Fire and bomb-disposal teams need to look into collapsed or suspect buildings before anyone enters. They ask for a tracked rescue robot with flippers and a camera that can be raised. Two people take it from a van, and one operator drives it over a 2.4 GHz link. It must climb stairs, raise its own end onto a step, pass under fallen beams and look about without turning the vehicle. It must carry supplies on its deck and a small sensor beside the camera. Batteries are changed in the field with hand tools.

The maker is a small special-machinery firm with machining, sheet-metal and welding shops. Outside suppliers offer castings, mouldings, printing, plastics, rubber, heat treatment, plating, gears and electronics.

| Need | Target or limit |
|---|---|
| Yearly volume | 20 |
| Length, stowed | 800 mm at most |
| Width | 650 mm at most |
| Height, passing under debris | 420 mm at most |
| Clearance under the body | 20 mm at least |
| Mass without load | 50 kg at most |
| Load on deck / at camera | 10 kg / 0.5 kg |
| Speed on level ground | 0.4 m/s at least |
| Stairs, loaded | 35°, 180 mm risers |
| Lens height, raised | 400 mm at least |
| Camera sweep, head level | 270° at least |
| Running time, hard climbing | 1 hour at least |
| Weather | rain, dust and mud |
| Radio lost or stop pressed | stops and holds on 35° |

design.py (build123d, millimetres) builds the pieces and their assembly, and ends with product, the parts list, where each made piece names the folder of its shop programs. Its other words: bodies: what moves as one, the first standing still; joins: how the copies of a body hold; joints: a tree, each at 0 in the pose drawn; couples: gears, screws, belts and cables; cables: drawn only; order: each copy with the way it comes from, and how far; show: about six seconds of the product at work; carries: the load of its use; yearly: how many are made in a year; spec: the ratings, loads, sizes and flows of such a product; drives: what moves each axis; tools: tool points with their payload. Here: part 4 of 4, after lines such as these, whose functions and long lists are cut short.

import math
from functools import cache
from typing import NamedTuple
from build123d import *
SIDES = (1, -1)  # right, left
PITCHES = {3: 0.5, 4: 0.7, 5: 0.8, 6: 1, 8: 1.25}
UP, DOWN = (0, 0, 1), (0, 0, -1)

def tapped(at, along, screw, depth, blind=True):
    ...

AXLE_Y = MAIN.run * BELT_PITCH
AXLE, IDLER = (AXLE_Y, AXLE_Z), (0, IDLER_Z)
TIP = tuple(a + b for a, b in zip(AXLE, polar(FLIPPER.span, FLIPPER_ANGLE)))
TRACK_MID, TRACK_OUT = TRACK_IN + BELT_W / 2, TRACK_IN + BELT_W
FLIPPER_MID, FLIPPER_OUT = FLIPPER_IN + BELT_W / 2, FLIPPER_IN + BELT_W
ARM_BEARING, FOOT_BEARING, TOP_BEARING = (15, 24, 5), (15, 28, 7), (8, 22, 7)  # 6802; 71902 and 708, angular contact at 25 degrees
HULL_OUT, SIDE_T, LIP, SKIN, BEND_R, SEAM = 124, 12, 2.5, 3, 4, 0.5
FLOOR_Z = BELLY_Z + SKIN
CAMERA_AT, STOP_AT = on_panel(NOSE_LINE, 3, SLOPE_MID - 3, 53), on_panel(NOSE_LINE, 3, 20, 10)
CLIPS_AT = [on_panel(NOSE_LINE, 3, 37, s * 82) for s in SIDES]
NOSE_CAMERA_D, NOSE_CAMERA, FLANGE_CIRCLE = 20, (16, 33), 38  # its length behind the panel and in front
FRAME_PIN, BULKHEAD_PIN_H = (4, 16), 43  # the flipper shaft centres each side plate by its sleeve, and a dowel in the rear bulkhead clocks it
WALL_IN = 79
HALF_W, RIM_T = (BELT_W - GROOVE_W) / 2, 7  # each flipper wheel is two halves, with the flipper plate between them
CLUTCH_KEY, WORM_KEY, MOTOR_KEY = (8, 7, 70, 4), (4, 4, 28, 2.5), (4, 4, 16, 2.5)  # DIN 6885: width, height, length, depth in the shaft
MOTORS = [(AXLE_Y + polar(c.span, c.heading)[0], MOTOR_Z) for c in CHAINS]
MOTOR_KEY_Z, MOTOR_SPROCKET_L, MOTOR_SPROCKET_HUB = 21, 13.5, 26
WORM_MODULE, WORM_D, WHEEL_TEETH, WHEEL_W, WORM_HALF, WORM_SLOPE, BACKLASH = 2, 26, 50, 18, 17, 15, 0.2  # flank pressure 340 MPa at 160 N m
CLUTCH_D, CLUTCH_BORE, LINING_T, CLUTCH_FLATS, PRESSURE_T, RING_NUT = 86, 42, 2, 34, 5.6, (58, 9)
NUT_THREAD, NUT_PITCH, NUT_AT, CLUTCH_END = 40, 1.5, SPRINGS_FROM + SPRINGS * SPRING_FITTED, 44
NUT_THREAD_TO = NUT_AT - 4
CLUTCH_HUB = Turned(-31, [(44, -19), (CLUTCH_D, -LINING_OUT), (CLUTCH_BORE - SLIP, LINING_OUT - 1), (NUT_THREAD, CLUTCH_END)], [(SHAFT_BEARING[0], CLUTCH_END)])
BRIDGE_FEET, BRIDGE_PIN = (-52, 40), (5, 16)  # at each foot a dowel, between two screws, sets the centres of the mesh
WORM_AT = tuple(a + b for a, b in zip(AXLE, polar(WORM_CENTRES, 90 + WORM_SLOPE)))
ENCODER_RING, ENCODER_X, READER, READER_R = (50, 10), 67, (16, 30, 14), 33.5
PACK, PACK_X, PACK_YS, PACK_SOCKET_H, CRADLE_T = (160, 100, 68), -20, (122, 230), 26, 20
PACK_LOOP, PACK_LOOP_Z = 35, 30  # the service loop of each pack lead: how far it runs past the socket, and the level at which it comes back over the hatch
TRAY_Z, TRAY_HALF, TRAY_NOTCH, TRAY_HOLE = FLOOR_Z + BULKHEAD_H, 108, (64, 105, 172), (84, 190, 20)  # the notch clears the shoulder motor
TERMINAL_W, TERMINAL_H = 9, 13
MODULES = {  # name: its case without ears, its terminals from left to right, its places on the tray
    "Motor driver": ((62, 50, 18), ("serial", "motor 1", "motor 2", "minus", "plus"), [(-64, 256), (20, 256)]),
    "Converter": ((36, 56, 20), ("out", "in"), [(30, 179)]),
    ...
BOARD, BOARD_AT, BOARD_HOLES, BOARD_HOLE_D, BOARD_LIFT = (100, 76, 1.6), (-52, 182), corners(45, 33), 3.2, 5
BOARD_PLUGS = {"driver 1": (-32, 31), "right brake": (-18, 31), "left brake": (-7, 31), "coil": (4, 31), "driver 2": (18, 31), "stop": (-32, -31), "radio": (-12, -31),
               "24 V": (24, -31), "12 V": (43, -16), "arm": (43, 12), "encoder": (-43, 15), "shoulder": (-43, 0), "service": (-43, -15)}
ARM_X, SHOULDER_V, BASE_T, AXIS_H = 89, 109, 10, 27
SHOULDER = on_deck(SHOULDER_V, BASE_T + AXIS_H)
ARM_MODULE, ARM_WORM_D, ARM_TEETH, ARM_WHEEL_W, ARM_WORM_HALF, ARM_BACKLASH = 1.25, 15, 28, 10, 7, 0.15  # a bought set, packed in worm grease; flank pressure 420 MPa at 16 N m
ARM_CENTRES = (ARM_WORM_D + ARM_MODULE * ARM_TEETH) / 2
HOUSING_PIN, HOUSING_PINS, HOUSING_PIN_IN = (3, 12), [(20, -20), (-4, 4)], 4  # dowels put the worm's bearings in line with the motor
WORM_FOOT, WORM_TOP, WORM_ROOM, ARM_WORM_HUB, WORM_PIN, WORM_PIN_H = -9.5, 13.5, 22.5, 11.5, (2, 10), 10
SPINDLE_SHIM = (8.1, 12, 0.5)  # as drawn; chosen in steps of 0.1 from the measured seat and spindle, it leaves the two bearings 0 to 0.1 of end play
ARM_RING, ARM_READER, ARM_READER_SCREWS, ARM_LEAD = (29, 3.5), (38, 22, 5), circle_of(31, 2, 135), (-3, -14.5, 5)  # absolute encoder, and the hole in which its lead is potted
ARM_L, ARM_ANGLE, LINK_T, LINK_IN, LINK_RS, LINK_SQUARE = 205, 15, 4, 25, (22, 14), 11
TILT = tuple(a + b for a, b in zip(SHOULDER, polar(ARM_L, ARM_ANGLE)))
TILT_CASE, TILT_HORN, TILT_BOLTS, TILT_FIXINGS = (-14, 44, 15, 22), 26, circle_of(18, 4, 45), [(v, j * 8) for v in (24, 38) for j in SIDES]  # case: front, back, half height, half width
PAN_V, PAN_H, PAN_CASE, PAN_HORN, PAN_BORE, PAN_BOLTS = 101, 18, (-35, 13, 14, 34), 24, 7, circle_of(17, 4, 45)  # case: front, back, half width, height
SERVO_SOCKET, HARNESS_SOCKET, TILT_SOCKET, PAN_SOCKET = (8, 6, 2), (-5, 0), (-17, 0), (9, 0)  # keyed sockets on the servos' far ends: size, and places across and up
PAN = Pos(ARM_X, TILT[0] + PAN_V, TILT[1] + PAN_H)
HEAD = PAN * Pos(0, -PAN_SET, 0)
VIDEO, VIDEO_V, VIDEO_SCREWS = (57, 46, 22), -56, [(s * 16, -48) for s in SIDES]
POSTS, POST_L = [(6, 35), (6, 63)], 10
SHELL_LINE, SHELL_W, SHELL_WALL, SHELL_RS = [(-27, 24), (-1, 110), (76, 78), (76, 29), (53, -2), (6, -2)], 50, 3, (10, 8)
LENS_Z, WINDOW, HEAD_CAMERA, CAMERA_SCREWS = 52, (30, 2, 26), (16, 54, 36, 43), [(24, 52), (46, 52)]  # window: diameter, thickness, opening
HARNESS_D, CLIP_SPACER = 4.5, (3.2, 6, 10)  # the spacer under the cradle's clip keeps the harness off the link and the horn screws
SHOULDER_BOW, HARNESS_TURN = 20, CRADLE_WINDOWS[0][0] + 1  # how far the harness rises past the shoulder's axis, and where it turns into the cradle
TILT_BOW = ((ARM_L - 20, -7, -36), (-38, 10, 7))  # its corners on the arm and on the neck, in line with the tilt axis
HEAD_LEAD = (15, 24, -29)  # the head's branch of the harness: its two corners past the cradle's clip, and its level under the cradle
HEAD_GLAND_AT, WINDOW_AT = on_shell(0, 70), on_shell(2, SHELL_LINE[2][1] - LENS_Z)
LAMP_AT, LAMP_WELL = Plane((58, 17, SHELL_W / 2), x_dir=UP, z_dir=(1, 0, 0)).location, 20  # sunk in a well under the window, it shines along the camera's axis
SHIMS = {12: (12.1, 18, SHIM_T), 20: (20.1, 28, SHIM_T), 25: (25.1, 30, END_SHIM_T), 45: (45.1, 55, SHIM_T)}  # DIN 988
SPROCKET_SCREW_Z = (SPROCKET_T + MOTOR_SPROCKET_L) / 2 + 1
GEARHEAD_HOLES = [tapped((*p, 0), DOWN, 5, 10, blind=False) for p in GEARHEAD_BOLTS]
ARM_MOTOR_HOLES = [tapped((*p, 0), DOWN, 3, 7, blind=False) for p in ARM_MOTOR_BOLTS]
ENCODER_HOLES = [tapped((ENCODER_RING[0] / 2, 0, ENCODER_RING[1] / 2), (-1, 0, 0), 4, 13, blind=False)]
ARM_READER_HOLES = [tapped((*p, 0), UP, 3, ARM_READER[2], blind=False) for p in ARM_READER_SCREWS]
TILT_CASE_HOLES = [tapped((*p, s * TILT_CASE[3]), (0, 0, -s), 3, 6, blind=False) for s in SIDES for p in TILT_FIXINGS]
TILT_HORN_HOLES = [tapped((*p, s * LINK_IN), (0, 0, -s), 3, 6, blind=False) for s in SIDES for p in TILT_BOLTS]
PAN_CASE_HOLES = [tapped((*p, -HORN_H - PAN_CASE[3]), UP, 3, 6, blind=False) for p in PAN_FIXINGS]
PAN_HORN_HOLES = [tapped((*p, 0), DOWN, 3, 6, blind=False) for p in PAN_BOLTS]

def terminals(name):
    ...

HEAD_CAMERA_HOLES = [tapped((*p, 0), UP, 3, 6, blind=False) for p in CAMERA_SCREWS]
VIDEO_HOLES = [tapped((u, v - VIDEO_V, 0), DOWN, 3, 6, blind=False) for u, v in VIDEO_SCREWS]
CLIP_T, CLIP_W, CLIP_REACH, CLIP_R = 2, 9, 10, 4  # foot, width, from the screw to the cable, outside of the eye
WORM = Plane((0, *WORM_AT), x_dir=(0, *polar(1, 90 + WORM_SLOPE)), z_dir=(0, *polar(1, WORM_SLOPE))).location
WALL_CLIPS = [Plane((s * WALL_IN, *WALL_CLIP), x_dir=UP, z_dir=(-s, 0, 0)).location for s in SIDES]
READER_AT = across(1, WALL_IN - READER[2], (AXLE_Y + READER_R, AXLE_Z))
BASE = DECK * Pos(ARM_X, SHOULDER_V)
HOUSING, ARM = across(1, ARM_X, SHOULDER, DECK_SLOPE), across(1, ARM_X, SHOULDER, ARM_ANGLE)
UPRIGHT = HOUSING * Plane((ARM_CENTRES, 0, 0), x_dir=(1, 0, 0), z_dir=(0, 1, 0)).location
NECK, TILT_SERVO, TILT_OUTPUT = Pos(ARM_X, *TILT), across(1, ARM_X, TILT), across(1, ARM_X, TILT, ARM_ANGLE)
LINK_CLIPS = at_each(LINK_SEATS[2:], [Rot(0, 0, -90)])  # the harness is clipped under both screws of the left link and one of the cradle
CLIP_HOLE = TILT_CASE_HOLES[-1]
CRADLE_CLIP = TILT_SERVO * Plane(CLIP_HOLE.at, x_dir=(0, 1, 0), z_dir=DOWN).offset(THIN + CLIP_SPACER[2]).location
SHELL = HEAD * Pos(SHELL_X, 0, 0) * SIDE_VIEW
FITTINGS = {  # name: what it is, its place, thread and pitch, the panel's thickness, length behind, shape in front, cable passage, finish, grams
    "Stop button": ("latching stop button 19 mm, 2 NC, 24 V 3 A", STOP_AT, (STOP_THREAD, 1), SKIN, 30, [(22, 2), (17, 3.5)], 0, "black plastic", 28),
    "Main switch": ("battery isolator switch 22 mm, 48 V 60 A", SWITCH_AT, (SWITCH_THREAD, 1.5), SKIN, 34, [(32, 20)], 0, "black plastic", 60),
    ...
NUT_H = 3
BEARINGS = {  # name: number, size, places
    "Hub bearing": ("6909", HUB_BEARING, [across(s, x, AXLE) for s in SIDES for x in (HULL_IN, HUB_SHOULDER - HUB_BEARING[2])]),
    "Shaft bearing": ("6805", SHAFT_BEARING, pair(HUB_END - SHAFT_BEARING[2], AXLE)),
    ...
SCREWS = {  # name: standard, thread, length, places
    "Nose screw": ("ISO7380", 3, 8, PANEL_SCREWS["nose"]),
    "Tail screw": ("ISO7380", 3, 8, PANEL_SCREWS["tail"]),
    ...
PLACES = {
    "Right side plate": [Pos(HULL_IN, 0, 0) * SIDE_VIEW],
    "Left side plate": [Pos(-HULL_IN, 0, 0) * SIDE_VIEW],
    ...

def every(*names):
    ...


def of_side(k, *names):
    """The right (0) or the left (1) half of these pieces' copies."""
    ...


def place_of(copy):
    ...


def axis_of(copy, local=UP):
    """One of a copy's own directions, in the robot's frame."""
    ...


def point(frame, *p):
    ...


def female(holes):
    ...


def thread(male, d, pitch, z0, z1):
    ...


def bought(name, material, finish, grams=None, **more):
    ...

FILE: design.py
ALU, SHEET, BLUE = "aluminium 6061-T6", "aluminium 5052-H32", "#2b3cc4 plastic"
MADE = {  # (material, finish): pieces
    (ALU, "aluminium"): ["Right side plate", "Left side plate", "Bulkhead", "Nose bar", "Right inner wall", "Left inner wall", "Front bay wall", "Rear bay wall", "Bay floor", "Rail", "Axle sleeve", "Sprocket spacer",
                         "Idler hub", "Idler spacer", "Idler holder", "Flipper plate", "Inner root wheel", "Outer root wheel", "Wheel spacer", "Tip carrier", "Tip wheel", "Worm bridge",
                         "Arm base", "Shoulder housing", "Shoulder cover", "Arm link", "Hub spacer", "Pack bar", "Battery hatch",
                         "Drive wheel", "Idler wheel", "Handle", "Eye backing"],
    (ALU, "grey anodised aluminium"): ["Camera flange"],
    ("aluminium 7075-T6", "aluminium"): ["Flipper hub"],
    ("aluminium 7075-T6", "grey anodised aluminium"): ["Drive hub"],
    (SHEET, "aluminium"): ["Nose panel", "Tail panel", "Deck", "Belly", "Tray", "Cradle", "Head channel", "Camera lid"],
    ("PA12", BLUE): ["Hood"],
    ("PA12", "#d8d4c8 plastic"): ["Camera housing", "Gear case"],
    ("HDPE", "#d8d4c8 plastic"): ["Skid"],
    ("foam", "dark grey foam"): ["Battery cradle", "Battery pad", "Hatch gasket"],
    ("alloy steel 42CrMo4", "blackened steel"): ["Flipper shaft", "Worm shaft", "Shoulder spindle"],  # bar bought tempered to 30 HRC
    ("steel C45", "blackened steel"): ["Axle sprocket", "Clutch hub", "Pressure plate", "Worm cap", "End cap"],
    ("stainless steel 303", "stainless steel"): ["Idler axle", "Tip axle", "Shoulder shaft"],
    ("phenolic laminate", "brown plastic"): ["Friction disc"],
    ("acrylic", "clear"): ["Window"],
    ("FR4", "green"): ["Control board"],
}
TRACK_UNIT = "planetary gear motor 52 mm, 24 V 150 W, 53:1, 130 rpm, 7 N m, with spring brake 0.4 N m and encoder"
FLIPPER_UNIT = "planetary gear motor 52 mm, 24 V 150 W, 40:1, 173 rpm, 5.5 N m, with encoder"
SHOULDER_UNIT = "planetary gear motor 36 mm, 24 V, 200 rpm, 0.9 N m, encoder"
TILT_UNIT, PAN_UNIT = "bus servo 12 V, 10 N m stall, with idler horn", "hollow-shaft bus servo 12 V, 4 N m stall"
ENCODER_UNIT = "magnetic encoder ring and reader 50, bore 25, absolute 14 bit"
ARM_ENCODER_UNIT = "magnetic encoder ring and potted reader 29, bore 18, absolute 14 bit"
OTHER_BEARINGS = {"6909": "sealed ball bearing", "3201": "sealed double-row angular contact bearing", "71902": "angular contact ball bearing", "708": "angular contact ball bearing"}
pieces = {name: {"folder": name.lower().replace(" ", "_"), "material": material, "finish": finish} for (material, finish), names in MADE.items() for name in names}
pieces["Clutch hub"]["threads"] = thread(True, NUT_THREAD, NUT_PITCH, NUT_THREAD_TO - CLUTCH_HUB.start, CLUTCH_HUB.length)
pieces |= {name: {"bought": f"{standard} {'M' * (standard != 'TAPPING')}{d}x{length}"} for name, (standard, d, length, _) in SCREWS.items()}
for name in ("Nose", "Tail", "Deck", "Belly", "Floor", "Hatch", "Hatch side", "Base", "Anchor", "Shoulder reader", "Cross", "Bay floor", "Skid", "Tip", "Shoulder", "Link", "Link clip", "Horn", "Cradle", "Cradle clip", "Pan", "Cover", "Channel", "Video", "Mount", "Handle", "Eye"):  # out in the weather
    pieces[name + " screw"] |= {"material": "stainless steel 304", "finish": "stainless steel"}
pieces |= {f"{name} {ring} ring": bought(f"{OTHER_BEARINGS[number]} {number}, {size[0]} x {size[1]} x {size[2]}", "bearing steel 100Cr6", "steel") if number in OTHER_BEARINGS else {"bought": "BEARING " + number}
           for name, (number, size, _) in BEARINGS.items() for ring in ("inner", "outer")}
for name, (what, _, (d, pitch), _, length, _, _, finish, grams) in FITTINGS.items():
    pieces[name] = bought(what, "brass and PA6", finish, grams, threads=thread(True, d, pitch, 0, -min(length, 12)))
    pieces[name + " nut"] = bought(f"panel nut M{d}x{pitch}", "brass", "nickel", threads=thread(False, d, pitch, 0, NUT_H))
pieces |= {
    "Main belt": bought("timing belt T10, 70 wide, endless, 1560 long, with guide rib and vulcanised rubber back with cleats at 40", "rubber", "black rubber", 910, flexible=True),
    "Flipper belt": bought("timing belt T10, 70 wide, endless, 1160 long, with guide rib and vulcanised rubber back with cleats at 40", "rubber", "black rubber", 675, flexible=True),
    "Right chain": bought("chain 06B-1 with connecting link, 50 links", "steel", "steel", 195),
    "Left chain": bought("chain 06B-1 with connecting link, 62 links", "steel", "steel", 240),
    "Motor sprocket": bought("sprocket 06B-1, 12 teeth, bore 12, keyway 4", "steel C45", "steel", threads=female([tapped((0, MOTOR_SPROCKET_HUB / 2, SPROCKET_SCREW_Z), (0, -1, 0), 4, 7)])),
    "Track motor": bought(TRACK_UNIT, "steel", "dark grey steel", 1300, threads=female(GEARHEAD_HOLES)),
    "Track motor shaft": bought(TRACK_UNIT, "steel", "steel", 45),
    "Flipper motor": bought(FLIPPER_UNIT, "steel", "dark grey steel", 1100, threads=female(GEARHEAD_HOLES)),
    "Flipper motor shaft": bought(FLIPPER_UNIT, "steel", "steel", 45),
    "Shoulder motor": bought(SHOULDER_UNIT, "steel", "zinc steel", 390, threads=female(ARM_MOTOR_HOLES)),
    "Shoulder motor shaft": bought(SHOULDER_UNIT, "steel", "steel", 13),
    "Tilt servo": bought(TILT_UNIT, "aluminium and PA6", "dark grey plastic", 145, threads=female(TILT_CASE_HOLES)),
    "Tilt horn": bought(TILT_UNIT, "aluminium", "aluminium", 25, threads=female(TILT_HORN_HOLES)),
    "Pan servo": bought(PAN_UNIT, "aluminium and PA6", "dark grey plastic", 75, threads=female(PAN_CASE_HOLES)),
    "Pan horn": bought(PAN_UNIT, "aluminium", "aluminium", 12, threads=female(PAN_HORN_HOLES)),
    "Encoder ring": bought(ENCODER_UNIT, "steel", "steel", 90, threads=female(ENCODER_HOLES)),
    "Encoder reader": bought(ENCODER_UNIT, "PA6", "black plastic", 15),
    "Hub seal": bought("shaft seal 52 x 68 x 8, NBR", "rubber NBR", "black rubber", 22),
    "Case seal": bought("shaft seal 25 x 35 x 7, NBR", "rubber NBR", "black rubber", 6),
    "Flipper worm": bought("worm module 2, 1 start, pitch diameter 26, hardened 58 HRC and ground, bore 12, keyway 4", "case-hardening steel 16MnCr5", "steel"),
    "Worm wheel": bought("throated worm wheel module 2, 50 teeth, 63 centres, CuSn12, bore 42", "phosphor bronze", "bronze"),
    "Shoulder worm": bought("worm module 1.25, 1 start, pitch diameter 15, hardened 58 HRC and ground, bore 8", "case-hardening steel 16MnCr5", "steel"),
    "Shoulder wheel": bought("throated worm wheel module 1.25, 28 teeth, 25 centres, CuSn12, bore 20", "phosphor bronze", "bronze"),
    "Tolerance ring": bought("tolerance ring BN 20 x 15, slips at 23 N m", "spring steel", "steel", 2),
    "Shoulder ring": bought(ARM_ENCODER_UNIT, "steel", "steel", 10),
    "Shoulder reader": bought(ARM_ENCODER_UNIT, "PA6", "black plastic", 7, threads=female(ARM_READER_HOLES)),
    **{name + " pin": {"bought": "ISO2338 {}x{}".format(*size)} for name, size in (("Frame", FRAME_PIN), ("Bridge", BRIDGE_PIN), ("Housing", HOUSING_PIN), ("Worm", WORM_PIN))},
    "Disc spring": bought("Belleville spring 80 x 41 x 5, series A, 6.7 free, fitted at 5.6 and 29000 N", "spring steel", "blackened steel"),
    "Ring nut": bought("slotted ring nut KM8, M40x1.5, self-locking", "steel", "steel", threads=thread(False, NUT_THREAD, NUT_PITCH, 0, RING_NUT[1])),
    **{name: bought("parallel key DIN 6885 A, {} x {} x {}".format(*key), "steel C45", "steel") for name, key in (("Clutch key", CLUTCH_KEY), ("Worm key", WORM_KEY))},
    **{name + " washer": bought("large washer ISO 7093 M5", "stainless steel 304", "stainless steel") for name in ("Shoulder", "Motor")},
    **{name + " washer": bought(f"heavy washer DIN 6340 M{d}", "steel", "zinc steel") for name, d in (("Idler", 8), ("Holder", 8), ("Tip", 6), ("Worm", 6), ("Carrier", 6))},
    **{name: bought(f"shim ring DIN 988, {d} x {SHIMS[d][1]} x {SHIMS[d][2]}", "steel", "steel") for name, d in (("Root shim", 20), ("Tip shim", 12), ("Worm shim", 12), ("End shim", 25), ("Hub shim", 45))},
    **{name: bought(f"hexagon standoff M4 x {length}", "brass", "nickel", threads=thread(False, 4, PITCHES[4], 0, length)) for name, length in (("Link post", 2 * LINK_IN), ("Camera post", POST_L))},
    "Spindle shim": bought("precision shim ring {} x {} x {}".format(TOP_BEARING[0], *SPINDLE_SHIM[1:]), "steel", "steel"),
    "Board spacer": bought(f"spacer sleeve 3.2 x 6 x {BOARD_LIFT}", "PA6", "white plastic"),
    **{name: bought("cable clip 5 mm for an M3 screw, nylon", "PA6", "white plastic") for name in ("Cable clip", "Wall clip")},
    "Harness clip": bought("P-clip 4 mm, band 9 wide, rubber-lined stainless steel, M4", "stainless steel 304", "stainless steel", 2),
    "Clip spacer": bought(f"aluminium round spacer M3 x {CLIP_SPACER[2]}, plain, outside {CLIP_SPACER[1]}", "aluminium", "aluminium"),
    "Clip washer": bought("large washer ISO 7093 M3", "stainless steel 304", "stainless steel"),
    "Grommet": bought("rubber grommet for a 20 mm hole, 20 x 15, 3 mm panel", "rubber", "black rubber", flexible=True),
    "Cradle grommet": bought("rubber grommet for a 12 mm hole, 12 x 8, 2 mm panel", "rubber", "black rubber", flexible=True),
    "Clip nut": {"bought": "ISO4032 M3"},
    "Lashing eye": bought("footman loop for 25 mm webbing, two M4 holes 45 apart", "stainless steel 304", "stainless steel"),
    "Case nut": {"bought": "ISO4032 M4"},
    "Battery pack": bought("lithium iron phosphate battery 25.6 V 10 Ah, with 25 A protection board and thermistor", "cells in PVC", "blue plastic", 2200),
    "Motor driver": bought("dual motor driver 24 V, 2 x 20 A, encoder inputs, serial", "aluminium and FR4", "dark grey aluminium", 75),
    "Converter": bought("DC-DC converter 24 V to 12 V 8 A", "aluminium", "aluminium", 70),
    "Radio": bought("radio bridge 2.4 GHz with serial port and video server, 12 V 6 W", "aluminium", "light grey paint", 130),
    "Contactor": bought("contactor 80 A, coil 24 V 3 W", "PBT", "black plastic", 75),
    "Fuse holder": bought("MIDI fuse holder with fuse 50 A 32 V", "PA6", "black plastic", 35),
    "Charge fuse": bought("mini blade fuse holder with fuse 7.5 A 32 V", "PA6", "black plastic", 8),
    "Power block": bought("two-pole distribution block 80 A, with blade fuses 3 A and 7.5 A", "PA6 and brass", "grey plastic", 70),
    "Nose camera": bought("bullet camera 20 mm, 12 V 1 W", "aluminium", "#2c302a paint", 35),
    "Head camera": bought("zoom camera block 10x, 12 V 3 W", "ABS and glass", "black plastic", 110, threads=female(HEAD_CAMERA_HOLES)),
    "Video unit": bought("video encoder with microphone, 12 V 2 W", "ABS", "black plastic", 50, threads=female(VIDEO_HOLES)),
}

X = [1, 0, 0]
NAMES = ("right", "left")
CHAIN_OF = ("Right chain-1", "Left chain-1")

bodies = {"hull": ["Right side plate-1"]}
joints, couples = [], []
for k, side in enumerate(NAMES):
    n, s = k + 1, SIDES[k]
    bodies[side + " hub"] = of_side(k, "Drive hub", "Axle sprocket", "Sprocket screw", "Sprocket spacer", "Hub shim", "Hub spacer", "Hub bearing inner ring", "Shaft bearing outer ring",
                                     "Drive wheel", "Inner root wheel", "Wheel screw")
    bodies[side + " motor shaft"] = of_side(k, "Track motor shaft", "Motor sprocket", "Sprocket set screw")
    bodies[side + " idler"] = of_side(k, "Idler wheel", "Idler hub", "Idler screw", "Idler bearing outer ring")
    bodies[side + " root wheel"] = of_side(k, "Outer root wheel", "Root bearing outer ring")
    bodies[side + " tip"] = of_side(k, "Tip axle", "Tip wheel", "Tip shim", "Tip washer", "Tip screw", "Tip bearing inner ring")
    joints += [
        {"name": side + " track", "type": "hinge", "on": "hull", "moves": side + " hub", "at": [s * TRACK_MID, *AXLE], "axis": X},
        {"name": side + " motor", "type": "hinge", "on": "hull", "moves": side + " motor shaft", "at": [s * WALL_IN, *MOTORS[k]], "axis": X},
        {"name": side + " idler", "type": "hinge", "on": "hull", "moves": side + " idler", "at": [s * TRACK_MID, *IDLER], "axis": X},
        {"name": side + " root wheel", "type": "hinge", "on": "flippers", "moves": side + " root wheel", "at": [s * (FLIPPER_OUT - HALF_W / 2), *AXLE], "axis": X},
        {"name": side + " tip", "type": "hinge", "on": "flippers", "moves": side + " tip", "at": [s * FLIPPER_MID, *TIP], "axis": X},
    ]
    couples += [
        {"follows": side + " motor", "drive": side + " track", "between": [f"Motor sprocket-{n}", f"Axle sprocket-{n}"], "belt": CHAIN_OF[k]},
        {"follows": side + " idler", "drive": side + " track", "between": [f"Idler wheel-{n}", f"Drive wheel-{n}"], "belt": f"Main belt-{n}"},
        {"follows": side + " tip", "drive": side + " track", "between": [f"Tip wheel-{2 * n}", f"Inner root wheel-{n}"], "belt": f"Flipper belt-{n}"},
        {"follows": side + " root wheel", "drive": side + " tip", "between": [f"Outer root wheel-{n}", f"Tip wheel-{2 * n - 1}"], "belt": f"Flipper belt-{n}"},
    ]
bodies["flippers"] = every("Flipper shaft", "Clutch key", "End shim", "Clutch hub", "Clutch set screw", "Friction disc", "Worm wheel", "Pressure plate", "Disc spring", "Ring nut", "Encoder ring", "Encoder set screw",
                           "Wall bearing inner ring", "Shaft bearing inner ring", "Root bearing inner ring", "Flipper hub", "Hub screw", "Flipper plate", "Root shim", "Wheel spacer", "End cap", "Cap screw",
                           "Tip carrier", "Carrier washer", "Carrier screw", "Tension bolt", "Tip bearing outer ring", "Flipper belt")
bodies["flipper worm"] = every("Flipper worm", "Worm shaft", "Worm key", "Worm shim", "Flipper motor shaft", "Thrust bearing inner ring", "Worm bearing inner ring", "Worm washer", "Worm screw")
bodies["shoulder worm"] = every("Shoulder worm", "Shoulder spindle", "Spindle shim", "Worm pin", "Shoulder motor shaft", "Worm set screw", "Foot bearing inner ring", "Top bearing inner ring")
bodies["arm"] = every("Shoulder shaft", "Tolerance ring", "Shoulder wheel", "Shoulder ring", "Shoulder bearing inner ring", "Arm link", "Shoulder washer", "Shoulder screw",
                      "Link post", "Link screw", "Link clip screw", "Tilt horn", "Horn screw") + every("Harness clip")[:2]
bodies["neck"] = every("Tilt servo", "Cradle", "Cradle grommet", "Cradle screw", "Pan servo", "Pan screw", "Clip spacer", "Clip washer", "Cradle clip screw") + ["Harness clip-3"]
bodies["head"] = every("Pan horn", "Hood", "Hood screw", "Head channel", "Channel screw", "Video unit", "Video screw", "Camera post", "Post screw", "Camera lid", "Lid screw", "Camera housing",
                       "Head camera", "Camera screw", "Window", "Head gland", "Head gland nut", "Head lamp", "Head lamp nut", "Mount screw")
joints = [
    {"name": "flippers", "type": "hinge", "on": "hull", "moves": "flippers", "at": [0, *AXLE], "axis": X},
    {"name": "flipper worm", "type": "hinge", "on": "hull", "moves": "flipper worm", "at": [0, *WORM_AT], "axis": axis_of("Flipper worm-1")},
    {"name": "shoulder", "type": "hinge", "on": "hull", "moves": "arm", "at": [ARM_X, *SHOULDER], "axis": X, "range": [-5, 115]},
    {"name": "shoulder worm", "type": "hinge", "on": "hull", "moves": "shoulder worm", "at": point(UPRIGHT), "axis": axis_of("Shoulder worm-1")},
    # With the arm down, the controller keeps the head off the deck and the rear handle; at a pan of -60 to -150 it stops the tilt at 75, short of the links and the harness
    {"name": "head tilt", "type": "hinge", "on": "arm", "moves": "neck", "at": [ARM_X, *TILT], "axis": X, "range": [-90, 90], "after": {"shoulder": 75}},
    {"name": "head pan", "type": "hinge", "on": "neck", "moves": "head", "at": point(PAN), "axis": UP, "range": [-150, 150]},
] + joints
couples += [
    {"follows": "flipper worm", "drive": "flippers", "ratio": WHEEL_TEETH, "between": ["Flipper worm-1", "Worm wheel-1"]},
    {"follows": "shoulder worm", "drive": "shoulder", "ratio": -ARM_TEETH, "between": ["Shoulder worm-1", "Shoulder wheel-1"]},
]

SEATS = {  # bearing: what its inner and its outer ring are pressed on; an inner ring is up to 0.01 tight by its own tolerance, or is only pushed on
    "Hub bearing": ("Drive hub", "Axle sleeve"), "Shaft bearing": (None, "Drive hub"),
    "Root bearing": (None, "Outer root wheel"), "Idler bearing": (None, "Idler hub"), "Tip bearing": ("Tip axle", "Tip carrier"),
    "Thrust bearing": ("Worm shaft", "Worm bridge"), "Worm bearing": ("Worm shaft", "Worm bridge"), "Foot bearing": ("Shoulder spindle", "Shoulder housing"),
    "Top bearing": (None, "Shoulder housing"),
}
joins = [[ring, every(seat)[k * len(PLACES[seat]) // len(rings)], "press"]
         for name, seats in SEATS.items() for which, seat in zip(("inner", "outer"), seats) if seat for rings in [every(f"{name} {which} ring")] for k, ring in enumerate(rings)]
joins += [[f"Wall bearing outer ring-{k + 1}", f"{side.title()} inner wall-1", "press"] for k, side in enumerate(NAMES)]
joins += [[ring, "Shoulder shaft-1", "press"] for ring in every("Shoulder bearing inner ring", "Tolerance ring", "Arm link")] + [["Shoulder wheel-1", "Tolerance ring-1", "press"]]
joins += [[pin, seat, "press"] for name, seat in (("Frame pin", "Bulkhead-2"), ("Bridge pin", "Worm bridge-1"), ("Housing pin", "Arm base-1"), ("Worm pin", "Shoulder spindle-1")) for pin in every(name)]
joins += [["Shoulder bearing outer ring-1", "Shoulder cover-1", "press"], ["Shoulder bearing outer ring-2", "Shoulder housing-1", "press"],
          ["Shoulder ring-1", "Shoulder shaft-1", "glue"], ["Window-1", "Camera housing-1", "glue"], ["Grommet-1", "Tray-1", "snap"], ["Cradle grommet-1", "Cradle-1", "snap"]]
joins += [[f"Battery pad-{n}", "Tray-1", "glue"] for n in (1, 2)]  # the foam is self-adhesive
joins += [[foam, "Battery hatch-1", "glue"] for foam in ("Battery pad-3", "Battery pad-4", "Battery cradle-1", "Hatch gasket-1")]
joins += [[f"{seal}-{n}", f"{seat}-{n}", "press"] for seal, seat in (("Hub seal", "Axle sleeve"), ("Case seal", "Gear case")) for n in (1, 2)]  # their rubber jackets are oversize
joins += [[screw, f"Tip axle-{k + 1}", "glue"] for k in range(2) for screw in of_side(k, "Tip screw")]  # thread locker
# All other screws in metal take thread locker too, and the panels, the handles, the lashing eyes and the gear case are bedded in non-setting sealant that fills their seams; neither is listed


def put(what, way=None, travel=40, **more):
    """One step; way is the direction that it comes from."""
    return {"put": [what] if isinstance(what, str) else what, **({"from": list(way), "travel": travel} if way else {}), **more}


def along(what, travel=40, local=UP, **more):
    """Copies that come in along one of their own axes, a step for each direction."""
    ways = {}
    for copy in [what] if isinstance(what, str) else what:
        ways.setdefault(tuple(axis_of(copy, local)), []).append(copy)
    return [put(same, way, travel, **more) for way, same in ways.items()]


def screwed(what):
    return along(what, max(SCREWS[copy.rpartition("-")[0]][2] for copy in what) + 15)


def bearing(name, n=1):
    return [f"{name} inner ring-{n}", f"{name} outer ring-{n}"]


def group(name, steps, way=None, travel=0, **more):
    return [{"group": name, "steps": steps}, put("@" + name, way, travel, **more)]


def fitted(name):
    return along(name + "-1", 50) + along(name + " nut-1", 40)


def running_side(k):
    """The side plate with all that is fixed to it."""
    n, side, out, back = k + 1, NAMES[k], (SIDES[k], 0, 0), (-SIDES[k], 0, 0)
    sleeve = [put(f"Axle sleeve-{n}"), put(bearing("Hub bearing", 2 * n), out), put(f"Hub seal-{n}", out), put(f"Hub spacer-{n}", back, 50), put(bearing("Hub bearing", 2 * n - 1), back)]
    hub = [put(f"Drive hub-{n}"), put(bearing("Shaft bearing", n), out)]
    bay = [put(f"Bay floor-{n}"), put(of_side(k, "Front bay wall", "Rear bay wall"), UP), *screwed(of_side(k, "Bay floor screw")),
           put(of_side(k, "Rail"), DOWN), put(f"Skid-{n}", DOWN), *screwed(of_side(k, "Skid screw"))]
    return [put(f"{side.title()} side plate-1"), *group(side + " sleeve", sleeve, out, 40), *screwed(of_side(k, "Sleeve screw")), *group(side + " hub", hub, out, 100),
            put(f"Hub shim-{n}", back), put(f"Sprocket spacer-{n}", back), put(f"Axle sprocket-{n}", back), *screwed(of_side(k, "Sprocket screw")),
            *group(side + " bay", bay, out, 40), *screwed(of_side(k, "Bay screw")),
            put(f"Idler axle-{n}", out), put(f"Idler holder-{n}", back), put(f"Holder washer-{n}", back), *screwed([f"Holder bolt-{n}"]),
            *(fitted("Breather") + fitted("Test plug") if k == 0 else [])]


def inner_wall(k):
    n, out, back = k + 1, (SIDES[k], 0, 0), (-SIDES[k], 0, 0)
    return [put(f"{NAMES[k].title()} inner wall-1"), put(bearing("Wall bearing", n), RIGHT), put(of_side(k, "Track motor", "Track motor shaft"), back, 50),
            put(of_side(k, "Motor washer"), out), *screwed(of_side(k, "Motor screw")),
            put(f"Motor sprocket-{n}", out), *screwed([f"Sprocket set screw-{n}"]), put(f"Wall clip-{n}", back), *screwed([f"Wall clip screw-{n}"]),
            *([put("Encoder reader-1", back), *screwed(every("Reader screw"))] if k == 0 else [])]


def tip_wheel(n):
    return [*along(f"Tip shim-{n}"), *along(f"Tip wheel-{n}"), *along(f"Tip washer-{n}"), *screwed([f"Tip screw-{n}"])]

def wheels(k):
    """Wheels, flipper and both belts of one side."""
    n, side, out, back = k + 1, NAMES[k], (SIDES[k], 0, 0), (-SIDES[k], 0, 0)
    idler = [put(f"Idler wheel-{n}"), put(f"Idler hub-{n}", back, 70), *screwed(of_side(k, "Idler screw")),
             put(bearing("Idler bearing", 2 * n - 1), back), put(f"Idler spacer-{n}", out, 60), put(bearing("Idler bearing", 2 * n), out)]
    carrier = [put(f"Tip carrier-{n}"), put(bearing("Tip bearing", 2 * n), back), put(f"Tip axle-{n}", out, 70), put(bearing("Tip bearing", 2 * n - 1), out),
               *screwed([f"Tension bolt-{n}"])]
    flipper = [put(f"Flipper plate-{n}"), put(f"Flipper hub-{n}", back), *screwed(of_side(k, "Hub screw")), *group(side + " carrier", carrier, out, 60),
               put(of_side(k, "Carrier washer"), back), *screwed(of_side(k, "Carrier screw")), *tip_wheel(2 * n)]
    outer = [put(f"Outer root wheel-{n}"), put(bearing("Root bearing", 2 * n - 1), back), put(f"Wheel spacer-{n}", out), put(bearing("Root bearing", 2 * n), out)]
    return [put(f"End shim-{n}", out, 80), put(f"Drive wheel-{n}", out, 170), *group(side + " idler", idler, out, 90), put(f"Idler washer-{n}", out), *screwed([f"Idler bolt-{n}"]),
            put(f"Main belt-{n}", in_place="wound"),  # laid over both wheels with the idler slid back, then tensioned
            put(f"Inner root wheel-{n}", out, 90), *screwed(of_side(k, "Wheel screw")), *group(side + " flipper", flipper, out, 90),
            put(f"Flipper belt-{n}", out, 80), *tip_wheel(2 * n - 1), put(f"Root shim-{n}", out), *group(side + " outer wheel", outer, out, 50), put(f"End cap-{n}", out), *screwed([f"Cap screw-{n}"])]


RIGHT, LEFT, FORE = (1, 0, 0), (-1, 0, 0), (0, -1, 0)
WORM_BACK, WORM_FRONT, DECK_UP, DECK_DOWN = (axis_of(copy, way) for copy in ("Flipper worm-1", "Deck-1") for way in (UP, DOWN))
clutch = [put("Clutch hub-1"), *[put(copy, RIGHT, 70) for copy in ("Friction disc-1", "Worm wheel-1", "Friction disc-2", *every("Pressure plate", "Disc spring", "Ring nut"))]]
cases = [step for n, way in ((1, RIGHT), (2, LEFT)) for step in group(NAMES[n - 1] + " case", [put(f"Gear case-{n}"), put(f"Case seal-{n}", way)], way, 300)]
worm = [put("Worm shaft-1"), put(bearing("Worm bearing"), WORM_FRONT), *along("Worm key-1"), put("Flipper worm-1", WORM_BACK, 90), put("Worm shim-1", WORM_BACK)]
bridge = [put("Worm bridge-1"), put(bearing("Thrust bearing"), WORM_BACK), *group("worm", worm, WORM_FRONT, 120),
          put("Worm washer-1", WORM_BACK), *screwed(["Worm screw-1"]), put("Worm cap-1", WORM_BACK), put(every("Flipper motor", "Flipper motor shaft"), WORM_FRONT, 50), *screwed(every("Tie bolt"))]
bulkhead = [put("Bulkhead-2"), *along(every("Frame pin")), put("Pack bar-1", FORE), *screwed(every("Pack bar screw")[:2])]
hatch = [put("Battery hatch-1"), put(every("Hatch gasket", "Battery cradle") + every("Battery pad")[2:], UP), put(every("Battery pack"), UP)]
tray = [put("Tray-1"), put("Grommet-1", UP, 20), put(every(*MODULES), UP), *screwed(every("Module screw")), put(every("Board spacer"), UP, 50), put("Control board-1", UP, 50), *screwed(every("Board screw")),
        put(every("Battery pad")[:2], DOWN)]
tail = [put("Tail panel-1"), *[step for name in ("Main switch", "Aerial", "Service socket", "Charge socket") for step in fitted(name)]]
nose = [put("Nose panel-1"), *along("Camera flange-1"), *screwed(every("Flange screw")), *along("Nose camera-1", 50), *screwed(["Camera set screw-1"]), *fitted("Stop button"),
        *screwed(every("Clip screw")), *along(every("Cable clip"), 20), *along(every("Clip nut"), 20)]
shoulder_worm = [put("Shoulder spindle-1"), put(bearing("Foot bearing"), DECK_DOWN), put("Shoulder worm-1", DECK_UP), *along("Worm pin-1"), put("Spindle shim-1", DECK_UP)]
shoulder_shaft = [put("Shoulder shaft-1"), put("Shoulder ring-1", LEFT), put("Tolerance ring-1", RIGHT), put("Shoulder wheel-1", RIGHT, 50)]
housing = [put("Shoulder housing-1"), put(bearing("Shoulder bearing", 2), RIGHT, 50), put("Shoulder reader-1", RIGHT, 50), *screwed(every("Shoulder reader screw")), put(bearing("Top bearing"), DECK_DOWN, 55),
           *group("shoulder shaft", shoulder_shaft, RIGHT, 65), *group("cover", [put("Shoulder cover-1"), put(bearing("Shoulder bearing"), LEFT)], RIGHT, 30), *screwed(every("Cover screw"))]
neck = [put("Cradle-1"), put("Cradle grommet-1", LEFT, 20), put(every("Pan servo", "Pan horn"), UP, 50), *screwed(every("Pan screw")), put(every("Tilt servo", "Tilt horn"), FORE, 70), *screwed(every("Cradle screw"))]
channel = [put("Head channel-1"), put("Video unit-1", FORE, 70), *screwed(every("Video screw"))]
lid = [put("Camera lid-1"), put(every("Camera post"), LEFT), *screwed(every("Post screw")[:2]), put("Head camera-1", RIGHT), *screwed(every("Camera screw"))]
camera = [put("Camera housing-1"), *along("Window-1"), *along("Head gland-1"), *along("Head gland nut-1", path=[[v * 14 for v in axis_of("Head gland nut-1")], [0, 14, -24], [-60, 0, 0]]),
          *along("Head lamp-1"), *along("Head lamp nut-1", path=[[v * 14 for v in axis_of("Head lamp nut-1")], [0, 0, 30], [-60, 0, 0]]), *group("lid", lid, LEFT, 60), *screwed(every("Lid screw", "Mount screw"))]
shoulder = [put("Arm base-1"), put(every("Shoulder motor", "Shoulder motor shaft"), DECK_DOWN), *screwed(every("Arm motor screw")), *group("shoulder worm", shoulder_worm, DECK_UP, 30),
            *screwed(["Worm set screw-1"]), *group("housing", housing, DECK_UP, 55, lead=math.pi * ARM_MODULE, at=point(UPRIGHT)),  # the worm screws itself into the wheel's throat
            *along(every("Housing pin")), *screwed(every("Housing screw"))]
arm = [put("Arm link-2", path=[[-5, 0, 0], [0, 0, 60]]),  # it comes down between barrel and gland
       put(every("Link post"), RIGHT, 60), put(every("Harness clip")[:2], LEFT), *screwed(every("Link clip screw")), *group("neck", neck, RIGHT, 70), *screwed(of_side(1, "Horn screw")),
       put("Arm link-1", RIGHT), *screwed(every("Link screw") + of_side(0, "Horn screw")), *along(every("Shoulder washer")), *screwed(every("Shoulder screw")),
       *[put(copy, LEFT) for copy in ("Clip spacer-1", "Harness clip-3", "Clip washer-1")], *screwed(every("Cradle clip screw")),  # each clip is closed round the harness at its mark
       put("Hood-1", UP), *screwed(every("Hood screw")), *group("channel", channel, UP, 70), *screwed(every("Channel screw")),
       *group("camera", camera, UP, 130), *along(every("Post screw")[2:], 75)]
deck = [put("Deck-1"), put(every("Eye backing"), DECK_DOWN), put(every("Lashing eye"), DECK_UP), *screwed(every("Eye screw")), *fitted("Deck gland"), *group("shoulder", shoulder, DECK_UP, 120), *screwed(every("Base screw"))]
order = [
    put("Flipper shaft-1"), *along("Clutch key-1"), *group("clutch", clutch, RIGHT, 320), *screwed(["Clutch set screw-1"]),
    *cases, *screwed(every("Case bolt")), *along(every("Case nut")), put("Encoder ring-1", RIGHT, 220), *screwed(["Encoder set screw-1"]),
    *group("right wall", inner_wall(0), RIGHT, 380), *group("left wall", inner_wall(1), LEFT, 380),
    *group("bridge", bridge, axis_of("Worm bridge-1", (0, 1, 0)), 120), *along(every("Bridge pin")), *screwed(every("Bridge screw", "Case screw")),
    *group("bulkhead", bulkhead, FORE, 40), *screwed(every("Wall screw")),
    *group("right side", running_side(0), RIGHT, 200), *group("left side", running_side(1), LEFT, 200),
    put("Bulkhead-1", UP, 160), *screwed(every("Pack bar screw")[2:]), put("Nose bar-1", FORE), *screwed(every("Cross screw")), *screwed(every("Draw screw")),
    put("Right chain-1", in_place="wound"), put("Left chain-1", in_place="wound"),  # each is closed with its connecting link
    put("Belly-1", DOWN), *screwed(every("Belly screw", "Floor screw")),
    *group("tray", tray, (0, -0.28, 0.96), 120), *screwed(every("Tray screw")),
    *group("hatch", hatch, DOWN, 100), *screwed(every("Hatch screw", "Hatch side screw")),
    *wheels(0), *wheels(1),
    *group("nose", nose, FORE, 100), *screwed(every("Nose screw")), *group("tail", tail, axis_of("Deck-1", (0, 1, 0)), 130), *screwed(every("Tail screw")),
    *group("deck", deck, DECK_UP, 170), *screwed(every("Deck screw", "Anchor screw")),
    *along(every("Handle"), 60), *along(every("Handle screw"), 70), *arm,
]


BEND, FLEX_BEND = 3.3, 3.6  # bend radius in diameters: of a cable that lies still, and of one that a drive flexes


def cable(d, finish, *way, bend=BEND):
    """A cable along straight legs with round bends; a body's name among the corners says what carries those that follow."""
    body, corner = "hull", []
    for item in way:
        if isinstance(item, str):
            body = item
        else:
            corner.append((body, Vector(*item)))
    legs = [(b - a).normalized() for (_, a), (_, b) in zip(corner, corner[1:])]
    through = [(*corner[0], legs[0])]
    for (body, p), a, b in zip(corner[1:], legs, legs[1:]):
        reach = bend * d * math.tan(math.radians(a.get_angle(b)) / 2)
        through += [(body, p - a * reach, a), (body, p + b * reach, b)] if reach > 0.5 else [(body, p, a)]
    through.append((*corner[-1], legs[-1]))
    return {"d": d, "finish": finish, "through": [[body, [round(v, 2) for v in p], [round(v, 4) for v in heading]] for body, p, heading in through]}


def terminal(copy, name):
    return point(place_of(copy), *terminals(copy.rpartition("-")[0])[name], TERMINAL_H)


def plug(name):
    return point(place_of("Control board-1"), *BOARD_PLUGS[name], BOARD[2])


def rise(p, z):
    """From a terminal straight up to the level z."""
    return [p, (*p[:2], z)]


def drop(p, z):
    return rise(p, z)[::-1]


def over(a, z, b, *via):
    return [*rise(a, z), *[(*p, z) for p in via], *drop(b, z)]


def lead(frame, *points):
    return [point(frame, *p) for p in points]


def pack_lead(k, pole, z):
    """From the plug in a pack's socket round a service loop and up through the tray, where its bare end is threaded; pole is 1 for plus and -1 for minus."""
    toward = SIDES[k]
    x, y, low, turn = TRAY_HOLE[0] + 3 * pole, PACK_YS[k] + 4 * pole * toward, FLOOR_Z + PACK_SOCKET_H, PACK_YS[k] - PACK_LOOP * toward
    return [(PACK_X + PACK[0] / 2 + 6, y, low), (x, y, low), (x, turn, low), (x, turn, PACK_LOOP_Z), *rise((x, TRAY_HOLE[1] - 3 * toward, PACK_LOOP_Z), z)]


def clipped(frame, length, k):
    """From the back of a fitting on the nose, through a clip."""
    s, clip = SIDES[k], CLIPS_AT[k]
    return [*lead(frame, (0, 0, -length), (0, 0, -length - 12), (s * 24, 14, -length - 12)), *lead(clip, (-s * 14, 10, -SKIN - 4), (s * 18, 10, -SKIN - 4))]


def past_wall(k):
    """Forward through the clip on an inner wall, clear of the flipper shaft."""
    return lead(WALL_CLIPS[k], (10, 16 * SIDES[k], 4), (10, -20 * SIDES[k], 4))


def through_clip(clip, beyond=CLIP_W):
    """Straight through one of the harness's clips, toward the head, to a corner beyond its middle."""
    return lead(clip, (CLIP_REACH, -CLIP_W, CLIP_R), (CLIP_REACH, beyond, CLIP_R))


def head_branch():
    """From the harness, where it leaves the cradle's clip, down and under the cradle to the pan axis."""
    first, second, level = HEAD_LEAD
    return [*lead(CRADLE_CLIP, (CLIP_REACH, CLIP_W / 2, CLIP_R), (CLIP_REACH, first, CLIP_R), (level - CLIP_HOLE.at[1], second, CLIP_R)), point(NECK, 0, PAN_V, level)]


def from_tail(fitting, aside, x, z):
    """From the back of a fitting on the tail, forward between the bridge and the flipper shaft."""
    length = FITTINGS[fitting][4]
    out = lead(FITTINGS[fitting][1], (*aside, -length), (*aside, -length - 12))
    return [*out, *[(x, *out[1][1:])] * (abs(out[1][0] - x) > 20), (x, AXLE_Y + 12, z)]


RED, BLACK, GREY, WHITE = "red plastic", "black plastic", "grey plastic", "white plastic"
DRIVER_1, DRIVER_2, BLOCK, FUSE, CONTACTOR = "Motor driver-1", "Motor driver-2", "Power block-1", "Fuse holder-1", "Contactor-1"
MOTOR_LEADS, BRAKE_LEADS = ([(s * x, y, z + r) for s, (y, z) in zip(SIDES, MOTORS)] for x, r in ((-38, 20), (-62, 22.5)))
GLAND, HEAD_GLAND = (place_of(name + " gland-1") for name in ("Deck", "Head"))

# Electrics
# 25.6 V rail: two packs, 25 A each (4 mm2) > 50 A fuse > main switch > power block (6 mm2); minus returns to the packs through the block.
#   Each pack lead has a service loop beside its pack, so that the hatch comes down until both plugs are below the tracks.
#   Each pack's thermistor has two wires of 0.14 mm2 with a small plug of their own. They are tied along the pack's minus lead
#   to the power block and along the board's feed to the control board, and are not drawn.
#   The charging socket (5 A, 1.5 mm2) has a 7.5 A fuse of its own, tapped off before the switch.
# Drive rail, 25.6 V, 39 A peak: power block > contactor > both motor drivers (4 mm2 each), limited to 12 A a motor.
#   Driver 1 runs the right track and the flippers, driver 2 the left track and the shoulder (3 A). Each motor's cable holds two cores
#   of 1.5 mm2 and its encoder's four; each driver has a serial cable to the control board.
# 12 V rail, 8 A: power block (7.5 A fuse) > converter > control board, which fuses each branch: radio and nose camera 1.5 A (0.25 mm2),
#   both servos 5 A (through a switch, 0.5 mm2), and the head's video unit, camera and lamp 1 A (0.14 mm2).
# 5 V rail, 0.5 A: made on the control board from 25.6 V (3 A fuse), for its processor and the absolute encoders on the flipper and shoulder shafts,
#   which stay live when the contactor opens and read true after a slip or a restart.
# Brakes (0.4 A each) and the contactor's coil (0.12 A): one switched output of the control board each. Their common feed runs through the
#   stop button and also holds the arm's switch on: the button opens the contactor, lets the brakes fall in and cuts both servos.
#   When the radio link is lost, the processor drops contactor and brakes and halts the servos.
# Arm harness (two 12 V feeds, minus, servo bus, video pair): control board > deck gland > the cradle's clip, past which it divides under a heat-shrink boot.
#   The harness is a high-flex cable. It runs outside the left link, and crosses the shoulder's axis and the tilt axis in a slack bow each.
#   Servo branch (12 V, minus, bus): through a grommet in the cradle's first window > tilt servo > pan servo, on their three-pin sockets.
#   Head branch (12 V, minus spliced in the boot, video pair): under the cradle > through the pan servo's hollow shaft > video unit,
#   whose white lead feeds the head camera and, through it, the lamp. The nose camera and the aerial go to the radio.
cables = [
    *[cable(4, RED, *pack_lead(k, 1, z), *drop(terminal(FUSE, f"in {k + 1}"), z)) for k, z in enumerate((141, 147))],
    *[cable(4, BLACK, *pack_lead(k, -1, z), (x, 166, z), *drop(terminal(BLOCK, f"pack {k + 1}"), z)) for k, (x, z) in enumerate(((60, 141), (62, 134)))],
    cable(5, RED, *from_tail("Main switch", (-5, 0), 56, 139), (54, 440, 126), (54, 390, 126), (60, 310, 150), *drop(terminal(FUSE, "out"), 150)),
    cable(5, RED, *from_tail("Main switch", (5, 0), 62, 139), (61, 440, 126), (61, 390, 126), (48, 320, 165), (44, 200, 165), *drop(terminal(BLOCK, "in"), 148)),
    cable(5, RED, *over(terminal(BLOCK, "contactor"), 157, terminal(CONTACTOR, "in"), (56, 118), (56, 180))),
    *[cable(4, RED, *over(terminal(CONTACTOR, f"out {k + 1}"), z, terminal(driver, "plus"), *via)) for k, (driver, z, via) in enumerate(((DRIVER_1, 154, [(40, 256)]), (DRIVER_2, 136, [])))],
    *[cable(4, BLACK, *over(terminal(BLOCK, f"driver {k + 1}"), z, terminal(driver, "minus"))) for k, (driver, z) in enumerate(((DRIVER_1, 138), (DRIVER_2, 137)))],
    cable(3, RED, *from_tail("Charge socket", (3, 0), -62, 138), (-62, 440, 126), (-62, 390, 126), (-52, 320, 168), (-30, 270, 168), *drop(terminal("Charge fuse-1", "out"), 168)),
    cable(3, RED, *over(terminal("Charge fuse-1", "in"), 131, terminal(FUSE, "charge"))),
    cable(3, BLACK, *from_tail("Charge socket", (-3, 0), -66, 138), (-66, 440, 126), (-66, 390, 126), (-56, 320, 172), (-30, 250, 172), (50, 150, 152), (62, 108, 152), *drop(terminal(BLOCK, "charge"), 152)),
    cable(4, GREY, *over(terminal(BLOCK, "converter"), 134, terminal("Converter-1", "in"))),
    cable(4, GREY, *over(terminal(BLOCK, "board"), 135, plug("24 V"))),
    cable(4, GREY, *over(terminal("Converter-1", "out"), 136, plug("12 V"))),
    cable(6, BLACK, *over(MOTOR_LEADS[0], 143, terminal(DRIVER_1, "motor 1"))),
    cable(6, BLACK, *over(MOTOR_LEADS[1], 140, terminal(DRIVER_2, "motor 2"))),
    cable(6, BLACK, *lead(WORM, (20, 0, -170), (46, 0, -170)), *drop(terminal(DRIVER_1, "motor 2"), 141)),
    cable(4, BLACK, *lead(BASE, (-17.5, ARM_CENTRES, -62), (-33, ARM_CENTRES, -62)), (52, 170, 141), *drop(terminal(DRIVER_2, "motor 1"), 141)),
    *[cable(3, GREY, *over(BRAKE_LEADS[k], z, plug(NAMES[k] + " brake"))) for k, z in enumerate((136, 133))],
    *[cable(3, GREY, *over(terminal(driver, "serial"), z, plug(f"driver {k + 1}"))) for k, (driver, z) in enumerate(((DRIVER_1, 130), (DRIVER_2, 130)))],
    cable(3, GREY, *over(terminal(CONTACTOR, "coil"), 160, plug("coil"))),
    cable(3, GREY, *lead(READER_AT, (0, READER[1] / 2, READER[2] / 2), (0, 30, READER[2] / 2)), (72, 492, 141), *past_wall(0), (70, 390, 122), (40, 330, 159), *drop(plug("encoder"), 159)),
    cable(3, GREY, *lead(HOUSING, (ARM_LEAD[0], -ARM_READER[0] / 2, ARM_LEAD[1]), (ARM_LEAD[0], -58, ARM_LEAD[1])), (-40, 146, 146), *drop(plug("shoulder"), 146)),
    cable(3, GREY, *from_tail("Service socket", (0, 0), -58, 138), (-58, 440, 126), (-58, 390, 126), (-100, 300, 150), (-104, 200, 150), *drop(plug("service"), 150)),
    cable(3, GREY, *clipped(STOP_AT, 30, 0), (100, 40, 132), *drop(plug("stop"), 132)),
    cable(3, BLACK, *clipped(CAMERA_AT, NOSE_CAMERA[0], 1), (-100, 40, 131), *drop(terminal("Radio-1", "camera"), 131)),
    cable(3, BLACK, *from_tail("Aerial", (0, 0), -72, 134), *past_wall(1), (-75, 385, 152), (-46, 340, 164), *drop(terminal("Radio-1", "aerial"), 156)),
    cable(4, GREY, *over(terminal("Radio-1", "board"), 133, plug("radio"))),
    cable(HARNESS_D, WHITE, *rise(plug("arm"), 143), (-9, 112, 142), *lead(GLAND, (0, 0, -24.5), (0, 0, -8), (0, 0, 15)),
          "arm", point(GLAND, 0, 0, BASE_T + AXIS_H + SHOULDER_BOW), *through_clip(LINK_CLIPS[0]), *through_clip(LINK_CLIPS[1]), point(ARM, *TILT_BOW[0]),
          "neck", point(NECK, *TILT_BOW[1]), *through_clip(CRADLE_CLIP, HARNESS_TURN - CLIP_HOLE.at[0]),
          *[point(NECK, HARNESS_SOCKET[0], v, HARNESS_SOCKET[1]) for v in (HARNESS_TURN, TILT_CASE[1])], bend=FLEX_BEND),
    cable(4, BLACK, "neck", *lead(NECK, *[(TILT_SOCKET[0], *p) for p in ((TILT_CASE[1], 0), (49, 0), (62, -6))],  # it dips under the harness
                                  (-18.5, PAN_V + 32, 0), (PAN_SOCKET[0], PAN_V + 32, 0), (PAN_SOCKET[0], PAN_V + PAN_CASE[1] + 1, 0))),
    cable(3, BLACK, "neck", *head_branch(),
          "head", *lead(PAN, (0, 0, 20), (0, 0, 64)), point(HEAD, 0, VIDEO_V + VIDEO[1] / 2, 64)),
    cable(4, WHITE, "head", *lead(HEAD, (8, VIDEO_V - VIDEO[1] / 2, 57), (8, -93, 57), (22, -93, 82)), *lead(HEAD_GLAND, (0, 0, 30), (0, 0, 12), (0, 0, -10), (0, 0, -40)),
          point(SHELL, 30, LENS_Z + HEAD_CAMERA[2] / 2, SHELL_W / 2)),
    cable(3, BLACK, "head", *lead(SHELL * LAMP_AT, (0, 0, -12), (0, 0, -24)), point(SHELL, 34, LENS_Z - HEAD_CAMERA[2] / 2, SHELL_W / 2)),
]

product = {
    "name": "Tracked rescue robot with flippers",
    "yearly": 20,
    "pieces": pieces,
    "bodies": bodies,
    "joins": joins,
    "joints": joints,
    "couples": couples,
    "drives": [  # gearhead torque x ratio x efficiency: chain 3 x 0.97, greased flipper worm 50 x 0.37, shoulder worm 28 x 0.42; peaks are the drivers' current limits
        *[{"joint": side + " track", "by": of_side(k, "Track motor", "Track motor shaft"), "rated": 20, "peak": 40, "speed": 260, "brake": True} for k, side in enumerate(NAMES)],
        {"joint": "flippers", "by": every("Flipper motor", "Flipper motor shaft"), "rated": 100, "peak": 160, "speed": 21},
        {"joint": "shoulder", "by": every("Shoulder motor", "Shoulder motor shaft"), "rated": 10, "peak": 16, "speed": 36},
        {"joint": "head tilt", "by": every("Tilt servo", "Tilt horn"), "rated": 3, "peak": 9, "speed": 60},
        {"joint": "head pan", "by": every("Pan servo", "Pan horn"), "rated": 1.1, "peak": 3.5, "speed": 60},
    ],
    "tools": [{"on": "Camera housing-1", "at": point(SHELL * WINDOW_AT), "payload_kg": 0.5}],
    "carries": [{"on": ["Deck-1"], "newtons": 100}],
    "cables": cables,
    "order": order,
    "show": [
        {"move": {"flippers": -45, "right track": -240, "left track": -240}, "seconds": 2.4},
        {"move": {"flippers": -80, "shoulder": 75, "head tilt": -75}, "seconds": 2.1},
        {"move": {"head pan": 90, "right track": -420, "left track": -60}, "seconds": 1.5},
    ],
    "spec": {"grams": 48500, "volts": 25.6,
             "loads": [{"joint": joint, "newton_metres": peak} for joint, peak in (("right track", 40), ("left track", 40), ("flippers", 160), ("shoulder", 16))]},
}
